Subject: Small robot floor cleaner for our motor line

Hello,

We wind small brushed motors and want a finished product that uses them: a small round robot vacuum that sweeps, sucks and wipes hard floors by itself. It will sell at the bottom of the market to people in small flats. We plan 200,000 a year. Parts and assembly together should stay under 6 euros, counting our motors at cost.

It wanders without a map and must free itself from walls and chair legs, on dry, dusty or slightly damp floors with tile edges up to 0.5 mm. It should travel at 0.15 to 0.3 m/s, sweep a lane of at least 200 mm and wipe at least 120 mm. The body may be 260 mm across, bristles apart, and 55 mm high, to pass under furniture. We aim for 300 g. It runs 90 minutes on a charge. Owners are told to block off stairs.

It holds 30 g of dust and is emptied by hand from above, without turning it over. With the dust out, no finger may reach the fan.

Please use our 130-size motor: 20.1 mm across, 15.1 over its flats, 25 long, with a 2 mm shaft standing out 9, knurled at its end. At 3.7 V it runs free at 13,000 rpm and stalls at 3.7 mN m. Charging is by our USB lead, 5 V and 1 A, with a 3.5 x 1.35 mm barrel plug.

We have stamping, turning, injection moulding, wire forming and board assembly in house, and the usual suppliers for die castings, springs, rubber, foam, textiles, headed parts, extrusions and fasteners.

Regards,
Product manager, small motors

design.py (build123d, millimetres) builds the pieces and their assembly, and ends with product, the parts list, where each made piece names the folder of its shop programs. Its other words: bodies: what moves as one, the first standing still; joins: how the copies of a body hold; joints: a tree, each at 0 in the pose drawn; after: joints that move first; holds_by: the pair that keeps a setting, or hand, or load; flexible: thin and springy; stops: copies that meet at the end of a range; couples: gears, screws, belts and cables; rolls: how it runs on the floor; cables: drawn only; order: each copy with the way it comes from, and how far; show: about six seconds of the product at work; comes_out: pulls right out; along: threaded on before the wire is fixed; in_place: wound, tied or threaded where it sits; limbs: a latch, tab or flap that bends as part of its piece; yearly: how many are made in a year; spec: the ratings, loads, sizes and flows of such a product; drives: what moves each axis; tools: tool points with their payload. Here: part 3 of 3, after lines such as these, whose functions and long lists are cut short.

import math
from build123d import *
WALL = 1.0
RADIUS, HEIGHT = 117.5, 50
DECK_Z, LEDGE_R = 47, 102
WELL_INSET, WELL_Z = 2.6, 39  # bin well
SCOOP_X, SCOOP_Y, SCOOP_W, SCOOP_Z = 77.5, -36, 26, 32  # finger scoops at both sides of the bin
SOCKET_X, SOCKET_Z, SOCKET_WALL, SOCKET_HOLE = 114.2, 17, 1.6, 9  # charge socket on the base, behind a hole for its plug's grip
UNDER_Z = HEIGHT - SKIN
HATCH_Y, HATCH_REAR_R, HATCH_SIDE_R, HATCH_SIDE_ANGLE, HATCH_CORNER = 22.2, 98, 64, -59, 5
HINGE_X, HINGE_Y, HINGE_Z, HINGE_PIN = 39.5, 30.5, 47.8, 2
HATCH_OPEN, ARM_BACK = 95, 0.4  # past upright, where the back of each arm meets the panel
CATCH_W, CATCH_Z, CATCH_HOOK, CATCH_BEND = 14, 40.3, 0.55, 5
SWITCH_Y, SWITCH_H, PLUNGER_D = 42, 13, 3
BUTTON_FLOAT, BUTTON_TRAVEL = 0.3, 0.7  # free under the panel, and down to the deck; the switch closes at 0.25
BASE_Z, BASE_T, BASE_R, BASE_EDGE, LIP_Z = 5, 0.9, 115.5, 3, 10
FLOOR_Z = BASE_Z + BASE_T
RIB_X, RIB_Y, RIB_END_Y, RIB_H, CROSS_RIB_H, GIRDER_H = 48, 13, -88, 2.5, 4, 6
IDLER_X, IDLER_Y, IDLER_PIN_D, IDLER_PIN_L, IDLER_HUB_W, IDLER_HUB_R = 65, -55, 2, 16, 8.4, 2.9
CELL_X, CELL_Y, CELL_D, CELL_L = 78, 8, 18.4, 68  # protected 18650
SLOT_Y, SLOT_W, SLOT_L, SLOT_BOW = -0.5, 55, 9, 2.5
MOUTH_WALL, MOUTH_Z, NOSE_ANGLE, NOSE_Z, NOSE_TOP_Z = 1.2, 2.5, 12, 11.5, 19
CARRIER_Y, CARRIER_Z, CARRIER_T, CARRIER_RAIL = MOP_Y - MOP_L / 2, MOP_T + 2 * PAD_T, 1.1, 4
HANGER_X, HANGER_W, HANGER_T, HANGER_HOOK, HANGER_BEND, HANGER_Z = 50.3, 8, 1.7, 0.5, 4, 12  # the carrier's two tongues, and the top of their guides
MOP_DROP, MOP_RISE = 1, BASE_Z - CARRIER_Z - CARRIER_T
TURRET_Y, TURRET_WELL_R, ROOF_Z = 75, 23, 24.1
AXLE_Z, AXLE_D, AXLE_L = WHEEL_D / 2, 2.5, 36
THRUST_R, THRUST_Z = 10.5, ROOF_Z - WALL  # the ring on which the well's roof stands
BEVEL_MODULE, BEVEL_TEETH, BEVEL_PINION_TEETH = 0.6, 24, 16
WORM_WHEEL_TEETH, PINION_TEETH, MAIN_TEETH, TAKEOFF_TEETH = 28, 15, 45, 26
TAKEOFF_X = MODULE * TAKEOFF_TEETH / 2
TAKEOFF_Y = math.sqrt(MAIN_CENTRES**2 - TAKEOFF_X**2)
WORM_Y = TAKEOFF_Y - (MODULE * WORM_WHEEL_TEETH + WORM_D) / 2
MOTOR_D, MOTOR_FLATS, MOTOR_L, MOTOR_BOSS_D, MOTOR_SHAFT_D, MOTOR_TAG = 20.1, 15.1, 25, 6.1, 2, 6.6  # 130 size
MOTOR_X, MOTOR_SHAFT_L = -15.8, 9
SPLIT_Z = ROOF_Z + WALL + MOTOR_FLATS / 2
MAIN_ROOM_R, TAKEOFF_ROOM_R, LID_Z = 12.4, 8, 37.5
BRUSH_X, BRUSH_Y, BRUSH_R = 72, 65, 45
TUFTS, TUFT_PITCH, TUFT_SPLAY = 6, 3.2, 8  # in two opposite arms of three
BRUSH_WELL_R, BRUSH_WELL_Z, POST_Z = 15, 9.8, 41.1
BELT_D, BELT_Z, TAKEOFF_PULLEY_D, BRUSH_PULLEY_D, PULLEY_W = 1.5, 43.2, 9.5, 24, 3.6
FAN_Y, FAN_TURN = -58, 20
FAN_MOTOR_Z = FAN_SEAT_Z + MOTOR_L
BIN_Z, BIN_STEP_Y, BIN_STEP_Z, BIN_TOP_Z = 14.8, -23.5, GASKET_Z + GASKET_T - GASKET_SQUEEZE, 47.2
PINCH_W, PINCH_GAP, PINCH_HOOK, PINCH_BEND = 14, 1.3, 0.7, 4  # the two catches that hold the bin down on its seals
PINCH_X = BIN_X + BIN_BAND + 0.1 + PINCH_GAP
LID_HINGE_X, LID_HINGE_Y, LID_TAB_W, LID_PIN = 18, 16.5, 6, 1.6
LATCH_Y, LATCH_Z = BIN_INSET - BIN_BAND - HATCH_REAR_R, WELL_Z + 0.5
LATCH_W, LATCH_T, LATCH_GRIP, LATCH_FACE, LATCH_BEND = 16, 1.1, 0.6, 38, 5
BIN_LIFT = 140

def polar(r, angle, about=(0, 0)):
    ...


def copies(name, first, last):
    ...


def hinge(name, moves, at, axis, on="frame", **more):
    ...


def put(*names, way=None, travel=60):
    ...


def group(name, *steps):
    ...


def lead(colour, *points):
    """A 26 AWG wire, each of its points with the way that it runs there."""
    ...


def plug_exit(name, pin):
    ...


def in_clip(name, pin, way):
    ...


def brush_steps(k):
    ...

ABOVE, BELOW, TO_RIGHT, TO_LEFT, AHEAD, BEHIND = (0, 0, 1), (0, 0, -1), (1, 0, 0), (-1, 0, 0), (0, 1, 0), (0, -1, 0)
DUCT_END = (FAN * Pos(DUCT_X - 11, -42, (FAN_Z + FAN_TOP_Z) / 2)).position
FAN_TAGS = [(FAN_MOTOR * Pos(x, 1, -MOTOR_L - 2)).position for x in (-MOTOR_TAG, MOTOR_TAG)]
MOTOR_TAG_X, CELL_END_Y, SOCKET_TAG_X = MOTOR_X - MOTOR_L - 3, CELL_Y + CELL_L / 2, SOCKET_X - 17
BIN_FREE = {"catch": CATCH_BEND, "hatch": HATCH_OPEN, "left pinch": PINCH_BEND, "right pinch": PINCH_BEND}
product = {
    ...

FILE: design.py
    "joins": [
        ["Panel-1", "Shell-1", "snap"],
        ["Worm-1", "Drive motor shaft-1", "press"],
        ["Impeller-1", "Fan motor shaft-1", "press"],
        *[[gear, "Worm shaft-1", "press"] for gear in ("Worm wheel-1", "Take-off gear-1")],
        *[[gear, "Main shaft-1", "press"] for gear in ("Main gear-1", "Bevel gear-1")],
        *[[hub, "Axle-1", "press"] for hub in ("Bevel pinion-1", *copies("Drive wheel", 1, 2))],
        *[[f"Tyre-{k}", f"Drive wheel-{k}", "press"] for k in (1, 2)],
        *[[f"Idler pin-{k}", "Base-1", "snap"] for k in (1, 2)],
        *[[f"Tuft-{k + 1}", f"Brush hub-{k // TUFTS + 1}", "press"] for k in range(2 * TUFTS)],  # folded round a wire staple
        ["Gasket-1", "Fan cover-1", "press"],  # stretched over the throat
        ["Cell pad-1", "Base-1", "glue"],
        ["Filter-1", "Filter frame-1", "weld"],
        ["Filter-1", "Bin-1", "rests"],  # and the latched lid presses its frame down
        ["Button-1", "Switch stem-1", "rests"],
        *[[part, "Board-1", "solder"] for part in ("Switch-1", "Cell header-1", *copies("Header", 1, 3))],
        ["Capacitor-1", "Drive motor-1", "solder"],
        ["Capacitor-2", "Fan motor-1", "solder"],
        # The keyed plugs hold by their friction lock, and pull out by hand
        *[[f"Plug-{k}", f"Header-{k}", "press"] for k in (1, 2, 3)],
        ["Cell plug-1", "Cell header-1", "press"],
        *[[hooks, "Mop carrier-1", "glue"] for hooks in ("Long hook pad-1", "Hook pad-1")],
        *[[loops, "Mop-1", "sew"] for loops in ("Long loop pad-1", "Loop pad-1")],
        # The hooks also cling to the loops
        ["Long hook pad-1", "Long loop pad-1", "rests"],
        ["Hook pad-1", "Loop pad-1", "rests"],
    ],
    "joints": [
        # The turret is a differential: the main shaft swivels it when the wheels are blocked, and turns in its sleeve when they roll
        hinge("main shaft", "main shaft", (0, TURRET_Y, LID_Z - WALL), ABOVE),
        hinge("turret swivel", "turret", (0, TURRET_Y, THRUST_Z), ABOVE, on="main shaft"),
        hinge("wheels", "drive axle", (0, TURRET_Y, AXLE_Z), TO_LEFT, on="turret"),
        hinge("worm shaft", "worm shaft", (-TAKEOFF_X, TURRET_Y + TAKEOFF_Y, SPLIT_Z), ABOVE),
        hinge("motor", "motor rotor", (MOTOR_X, TURRET_Y + WORM_Y, SPLIT_Z), TO_RIGHT),
        hinge("idler gear", "idler gear", (TAKEOFF_X, TURRET_Y + TAKEOFF_Y, BELT_Z), ABOVE),
        hinge("left brush", "left brush", (-BRUSH_X, BRUSH_Y, POST_Z), ABOVE),
        hinge("right brush", "right brush", (BRUSH_X, BRUSH_Y, POST_Z), ABOVE),
        hinge("left idler", "left idler", (-IDLER_X, IDLER_Y, AXLE_Z), TO_LEFT),
        hinge("right idler", "right idler", (IDLER_X, IDLER_Y, AXLE_Z), TO_LEFT),
        hinge("fan", "impeller", (0, FAN_Y, FAN_MOTOR_Z), ABOVE),
        hinge("hatch", "hatch", (0, HINGE_Y, HINGE_Z), TO_LEFT, range=[0, HATCH_OPEN], after={"catch": CATCH_BEND}, holds_by=["Hatch-1", "Shell-1"]),
        {"name": "button", "type": "slide", "on": "frame", "moves": "button", "at": [0, SWITCH_Y, DECK_Z], "axis": BELOW, "range": [-BUTTON_FLOAT, BUTTON_TRAVEL],
         "holds_by": ["Switch stem-1", "Switch-1"]},
        {"name": "bin", "type": "slide", "on": "frame", "moves": "bin", "at": [0, BIN_STEP_Y, WELL_Z], "axis": ABOVE, "range": [0, BIN_LIFT],
         "comes_out": True, "holds_by": "hand", "after": BIN_FREE},  # in use its two catches hold it down
        hinge("bin lid", "bin lid", (0, LID_HINGE_Y, BIN_TOP_Z), TO_LEFT, on="bin", range=[0, 180], holds_by=["Bin lid-1", "Bin-1"],
              after={**BIN_FREE, "bin": BIN_LIFT, "latch": LATCH_BEND}),
        # The floor lifts the mop in its guides, so that the wheels keep the robot's weight
        {"name": "mop", "type": "slide", "on": "frame", "moves": "mop", "at": [0, CARRIER_Y, FLOOR_Z], "axis": ABOVE, "range": [-MOP_DROP, MOP_RISE], "holds_by": "load"},
    ],
    "limbs": [
        {"name": "catch", "of": "Hatch-1", "box": [[-CATCH_W / 2 - 1, -HATCH_REAR_R - 1, CATCH_Z - 3], [CATCH_W / 2 + 1, 2 - HATCH_REAR_R, UNDER_Z - 0.1]],
         "at": [0, 0.8 - HATCH_REAR_R, UNDER_Z], "axis": TO_RIGHT, "range": [0, CATCH_BEND]},
        {"name": "latch", "of": "Bin lid-1", "box": [[-LATCH_W / 2 - 1, LATCH_Y - 3, LATCH_Z - 3], [LATCH_W / 2 + 1, LATCH_Y, BIN_TOP_Z - 0.1]],
         "at": [0, LATCH_Y - 1.5, BIN_TOP_Z], "axis": TO_LEFT, "range": [0, LATCH_BEND]},
        *[{"name": name, "of": "Bin-1", "box": [[x - 1.3, SCOOP_Y - PINCH_W / 2 - 1, SCOOP_Z - 5], [x + 1.3, SCOOP_Y + PINCH_W / 2 + 1, BIN_TOP_Z - 1.3]],
           "at": [side * (PINCH_X + WALL / 2), SCOOP_Y, BIN_TOP_Z - 1.2], "axis": [0, side, 0], "range": [0, PINCH_BEND]}
          for name, side, x in (("left pinch", -1, -PINCH_X - 1), ("right pinch", 1, PINCH_X + 1))],
        *[{"name": name, "of": "Mop carrier-1", "box": [[side * HANGER_X - 2, -HANGER_W, CARRIER_Z + CARRIER_T + 0.1], [side * HANGER_X + 2, HANGER_W, HANGER_Z + 4]],
           "at": [side * (HANGER_X - HANGER_T / 2), 0, CARRIER_Z + CARRIER_T], "axis": [0, -side, 0], "range": [0, HANGER_BEND]}
          for name, side in (("left tongue", -1), ("right tongue", 1))],
    ],
    "stops": [
        {"joint": "hatch", "at": 0, "between": ["Hatch-1", "Shell-1"]},
        {"joint": "hatch", "at": HATCH_OPEN, "between": ["Hatch-1", "Panel-1"]},
        {"joint": "button", "at": -BUTTON_FLOAT, "between": ["Button-1", "Panel-1"]},
        {"joint": "button", "at": BUTTON_TRAVEL, "between": ["Button-1", "Shell-1"]},
        {"joint": "bin", "at": 0, "between": ["Bin-1", "Shell-1"]},
        {"joint": "bin lid", "at": 0, "between": ["Bin lid-1", "Bin-1"]},
        {"joint": "bin lid", "at": 180, "between": ["Bin lid-1", "Bin-1"]},
        *[{"joint": "mop", "at": -MOP_DROP, "between": [name, "Base-1"]} for name in ("left tongue", "right tongue")],
        {"joint": "mop", "at": MOP_RISE, "between": ["Mop carrier-1", "Base-1"]},
    ],
    "couples": [
        {"follows": "motor", "drive": "worm shaft", "ratio": -WORM_WHEEL_TEETH, "between": ["Worm-1", "Worm wheel-1"]},
        {"follows": "worm shaft", "drive": "main shaft", "ratio": -MAIN_TEETH / PINION_TEETH, "between": ["Worm wheel-1", "Main gear-1"]},
        {"follows": "turret swivel", "drive": "wheels", "ratio": -BEVEL_PINION_TEETH / BEVEL_TEETH, "between": ["Bevel pinion-1", "Bevel gear-1"]},
        {"follows": "idler gear", "drive": "worm shaft", "ratio": -1, "between": ["Idler gear-1", "Take-off gear-1"]},
        {"follows": "left brush", "drive": "worm shaft", "between": ["Brush pulley-1", "Take-off gear-1"], "belt": "Belt-1"},
        {"follows": "right brush", "drive": "idler gear", "between": ["Brush pulley-2", "Idler gear-1"], "belt": "Belt-2"},
    ],
    "rolls": {"along": AHEAD, "wheels": [["wheels", "Tyre-1", "Tyre-2"], ["left idler", "Idler-1"], ["right idler", "Idler-2"]], "driven_by": "wheels"},
    # At 10500 rpm of the motor the main shaft makes 125 rpm, the wheels 187 (0.22 m/s) and the brushes 148. The moulded bores are greased.
    # Rolling with the mop takes 0.33 N, or 0.0055 N m at the main shaft. The turret carries 1.5 N, and its dry thrust ring drags with 0.005 N m.
    "drives": [
        {"joint": "main shaft", "by": ["Drive motor-1", "Drive motor shaft-1"], "rated": 0.014, "peak": 0.15, "speed": 750},
        {"joint": "fan", "by": ["Fan motor-1", "Fan motor shaft-1"], "rated": 0.0007, "peak": 0.0037, "speed": 6 * 10500},
    ],
    "tools": [{"on": "Mouth-1", "at": [0, SLOT_Y + SLOT_L / 2, MOUTH_Z], "payload_kg": 0.03}],
    # Rails: 5 V, 1 A from the USB lead, by the charge socket's pair to J1 and the charger (0.6 A).
    # 3.7 V, 0.95 A running and 2.5 A for a moment as the motors start one after the other,
    # from the protected cell by its three leads to BT1 (3 A) and a 1.5 A resettable fuse, which guards against a short.
    # Each motor's current passes a 0.1 ohm shunt; the controller switches both off when one has drawn over 1 A for a second (a jam draws 1.8).
    # Drive motor: MOSFET Q1 (5.7 A), J2, its pair. Fan motor: MOSFET Q2, J3, its pair. The cell's thermistor: yellow lead, BT1, the charger.
    # A 100 nF disc across each motor's tags keeps its brushes' noise off the leads.
    # The button's switch is on the board, and the controller turns both MOSFETs off when it is pressed. There are no brakes or encoders.
    # Board, socket, cell and motors all stand on the base, so the top lifts off with no lead on it.
    "cables": [
        *[lead(colour, plug_exit("drive", pin), ((-31, 49, 40.3 + 1.3 * pin), TO_LEFT), ((-42 - 1.5 * pin, 40, 28), BELOW), ((-50, 30 - 1.5 * pin, 15), TO_LEFT),
               in_clip("drive", pin, AHEAD), ((-54 + 2 * pin, 62, 28), AHEAD), ((MOTOR_TAG_X, TURRET_Y + WORM_Y + side * MOTOR_TAG, SPLIT_Z), TO_RIGHT))
          for colour, pin, side in (("red", 0, 1), ("black", 1, -1))],
        *[lead(colour, plug_exit("fan", pin), ((-30, 38, 40.3 + 1.3 * pin), TO_LEFT), ((-36 - 1.5 * pin, 36, 27), BELOW), ((-40 - 1.5 * pin, 20, FLOOR_Z + GIRDER_H + 1.3), BEHIND),
               in_clip("fan", pin, BEHIND), ((-22 + 6 * pin, -34 + 3 * pin, FAN_TAGS[pin].Z), (*polar(1, -45), 0)), (FAN_TAGS[pin], (*polar(1, FAN_TURN - 90), 0)))
          for colour, pin in (("red", 0), ("black", 1))],
        *[lead(colour, plug_exit("cell", pin), ((30, 39 - 1.3 * pin, 42.5), TO_RIGHT), ((39 - 1.5 * pin, 36, 27), BELOW), ((52, 22 - 1.5 * pin, 14), TO_RIGHT), in_clip("cell", pin, AHEAD),
               ((CELL_X - 7, CELL_END_Y + 9 - 1.5 * pin, 20 + 1.3 * pin), TO_RIGHT), ((CELL_X + 3 - 3 * pin, CELL_END_Y, 20), BEHIND))
          for colour, pin in (("red", 0), ("black", 1), ("yellow", 2))],
        *[lead(colour, plug_exit("charge", pin), ((31, 49, 41.6 - 1.3 * pin), TO_RIGHT), ((60, 36, 31 - 1.3 * pin), (*polar(1, -40), 0)), ((84 - 1.5 * pin, 20, 29), (*polar(1, -50), 0)),
               ((91, 6, SOCKET_Z + 3 - 2.6 * pin), BEHIND), ((SOCKET_TAG_X, 0, SOCKET_Z - 2.6 * pin), TO_RIGHT)) for colour, pin in (("red", 0), ("black", 1))],
    ],
    "order": [
        put("Base-1"),
        group("main", put("Main shaft-1"), put("Main gear-1", way=ABOVE)),
        group("worm wheel", put("Worm shaft-1"), put("Worm wheel-1", way=BELOW)),
        group("motor", put("Drive motor-1", "Drive motor shaft-1"), put("Worm-1", way=TO_RIGHT), put("Capacitor-1", way=TO_LEFT)),
        group("gearbox", put("Gearbox case-1"), put("@main", way=ABOVE), put("@worm wheel", way=ABOVE), put("@motor", way=ABOVE),
              put("Gearbox cover-1", way=ABOVE), put(*copies("Screw", 1, 4), way=ABOVE), put("Take-off gear-1", way=ABOVE),
              put("Idler gear-1", way=ABOVE), put("Washer-1", way=ABOVE), put("Screw-8", way=ABOVE)),
        put("@gearbox", way=ABOVE),
        put(*copies("Screw", 5, 7), way=ABOVE),
        put("Turret body-1", way=BELOW),
        put("Bevel gear-1", way=BELOW),
        group("axle", put("Axle-1"), put("Bevel pinion-1", way=TO_RIGHT), put("Drive wheel-1", way=TO_LEFT), put("Drive wheel-2", way=TO_RIGHT),
              put("Tyre-1", way=TO_LEFT), put("Tyre-2", way=TO_RIGHT)),
        put("@axle", way=BELOW),
        put("Turret cap-1", way=BELOW),
        put(*copies("Screw", 9, 10), way=BELOW),
        *[step for k in (1, 2) for step in (group(f"idler {k}", put(f"Idler pin-{k}"), put(f"Idler-{k}", way=TO_RIGHT)), put(f"@idler {k}", way=BELOW))],
        put("Mouth-1", way=ABOVE),
        put("Lip-1", way=ABOVE),
        put("Clamp bar-1", way=ABOVE),
        put(*copies("Screw", 13, 15), way=ABOVE),
        *brush_steps(1),
        *brush_steps(2),
        {"put": copies("Belt", 1, 2), "in_place": "wound"},  # stretched over the pulleys by 4 %
        group("fan", put("Fan motor-1", "Fan motor shaft-1"), put("Fan housing-1", way=ABOVE), put("Impeller-1", way=ABOVE), put("Capacitor-2", way=BELOW)),
        put("@fan", way=ABOVE),
        put("Fan cover-1", way=ABOVE),
        put(*copies("Long screw", 7, 10), way=ABOVE),
        put("Gasket-1", way=ABOVE),
        put("Charge socket-1", way=TO_RIGHT),
        put("Socket nut-1", way=TO_LEFT, travel=18),
        put("Cell pad-1", way=ABOVE),
        put("Cell-1", way=ABOVE),
        put("Cell clamp-1", way=ABOVE),
        put(*copies("Screw", 16, 17), way=ABOVE),
        put("Grille-1", way=ABOVE),
        group("board", put("Board-1"), put("Switch-1", "Switch stem-1", way=ABOVE), put("Cell header-1", *copies("Header", 1, 3), way=ABOVE)),
        put("@board", way=ABOVE),
        put(*copies("Screw", 18, 19), way=ABOVE),
        put("Cell plug-1", *copies("Plug", 1, 3), way=ABOVE),
        group("filter", put("Filter frame-1"), put("Filter-1", way=BELOW)),
        group("bin", put("Bin-1"), put("@filter", way=ABOVE), put("Bin lid-1", way=ABOVE)),
        group("top", put("Shell-1"), put("@bin", way=ABOVE), put("Button-1", way=ABOVE), put("Hatch-1", way=ABOVE), put("Panel-1", way=ABOVE),
              put(*copies("Screw", 20, 21), way=BELOW)),
        put("@top", way=ABOVE),
        put(*copies("Long screw", 1, 6), way=BELOW),
        put("Mop carrier-1", way=BELOW),
        group("mop", put("Mop-1"), put("Long hook pad-1", "Long loop pad-1", way=ABOVE), put("Hook pad-1", "Loop pad-1", way=ABOVE)),
        put("@mop", way=BELOW),
    ],
    "show": [
        {"move": {"button": BUTTON_TRAVEL}, "seconds": 0.3},
        {"move": {"button": 0}, "seconds": 0.3},
        {"move": {"main shaft": 960, "wheels": 1440, "fan": 7200}, "seconds": 2, "steady": True},
        {"move": {"main shaft": 1140, "fan": 10800}, "seconds": 1, "steady": True},
        {"move": {"catch": CATCH_BEND}, "seconds": 0.2},
        {"move": {"hatch": HATCH_OPEN}, "seconds": 1},
        {"move": {"left pinch": PINCH_BEND, "right pinch": PINCH_BEND}, "seconds": 0.2},
        {"move": {"bin": 70}, "seconds": 1},
    ],
    "spec": {
        "size": [2 * RADIUS, None, HEIGHT],
        "grams": 300,
        "volts": 3.7,
        "watts": 3.5,
        "run_hours": 1.5,
        "flows": [{"of": "air", "bar": 0.003, "in": [0, SLOT_Y + SLOT_L / 2, BASE_Z], "out": list(DUCT_END), "bore": 2}],
    },
}
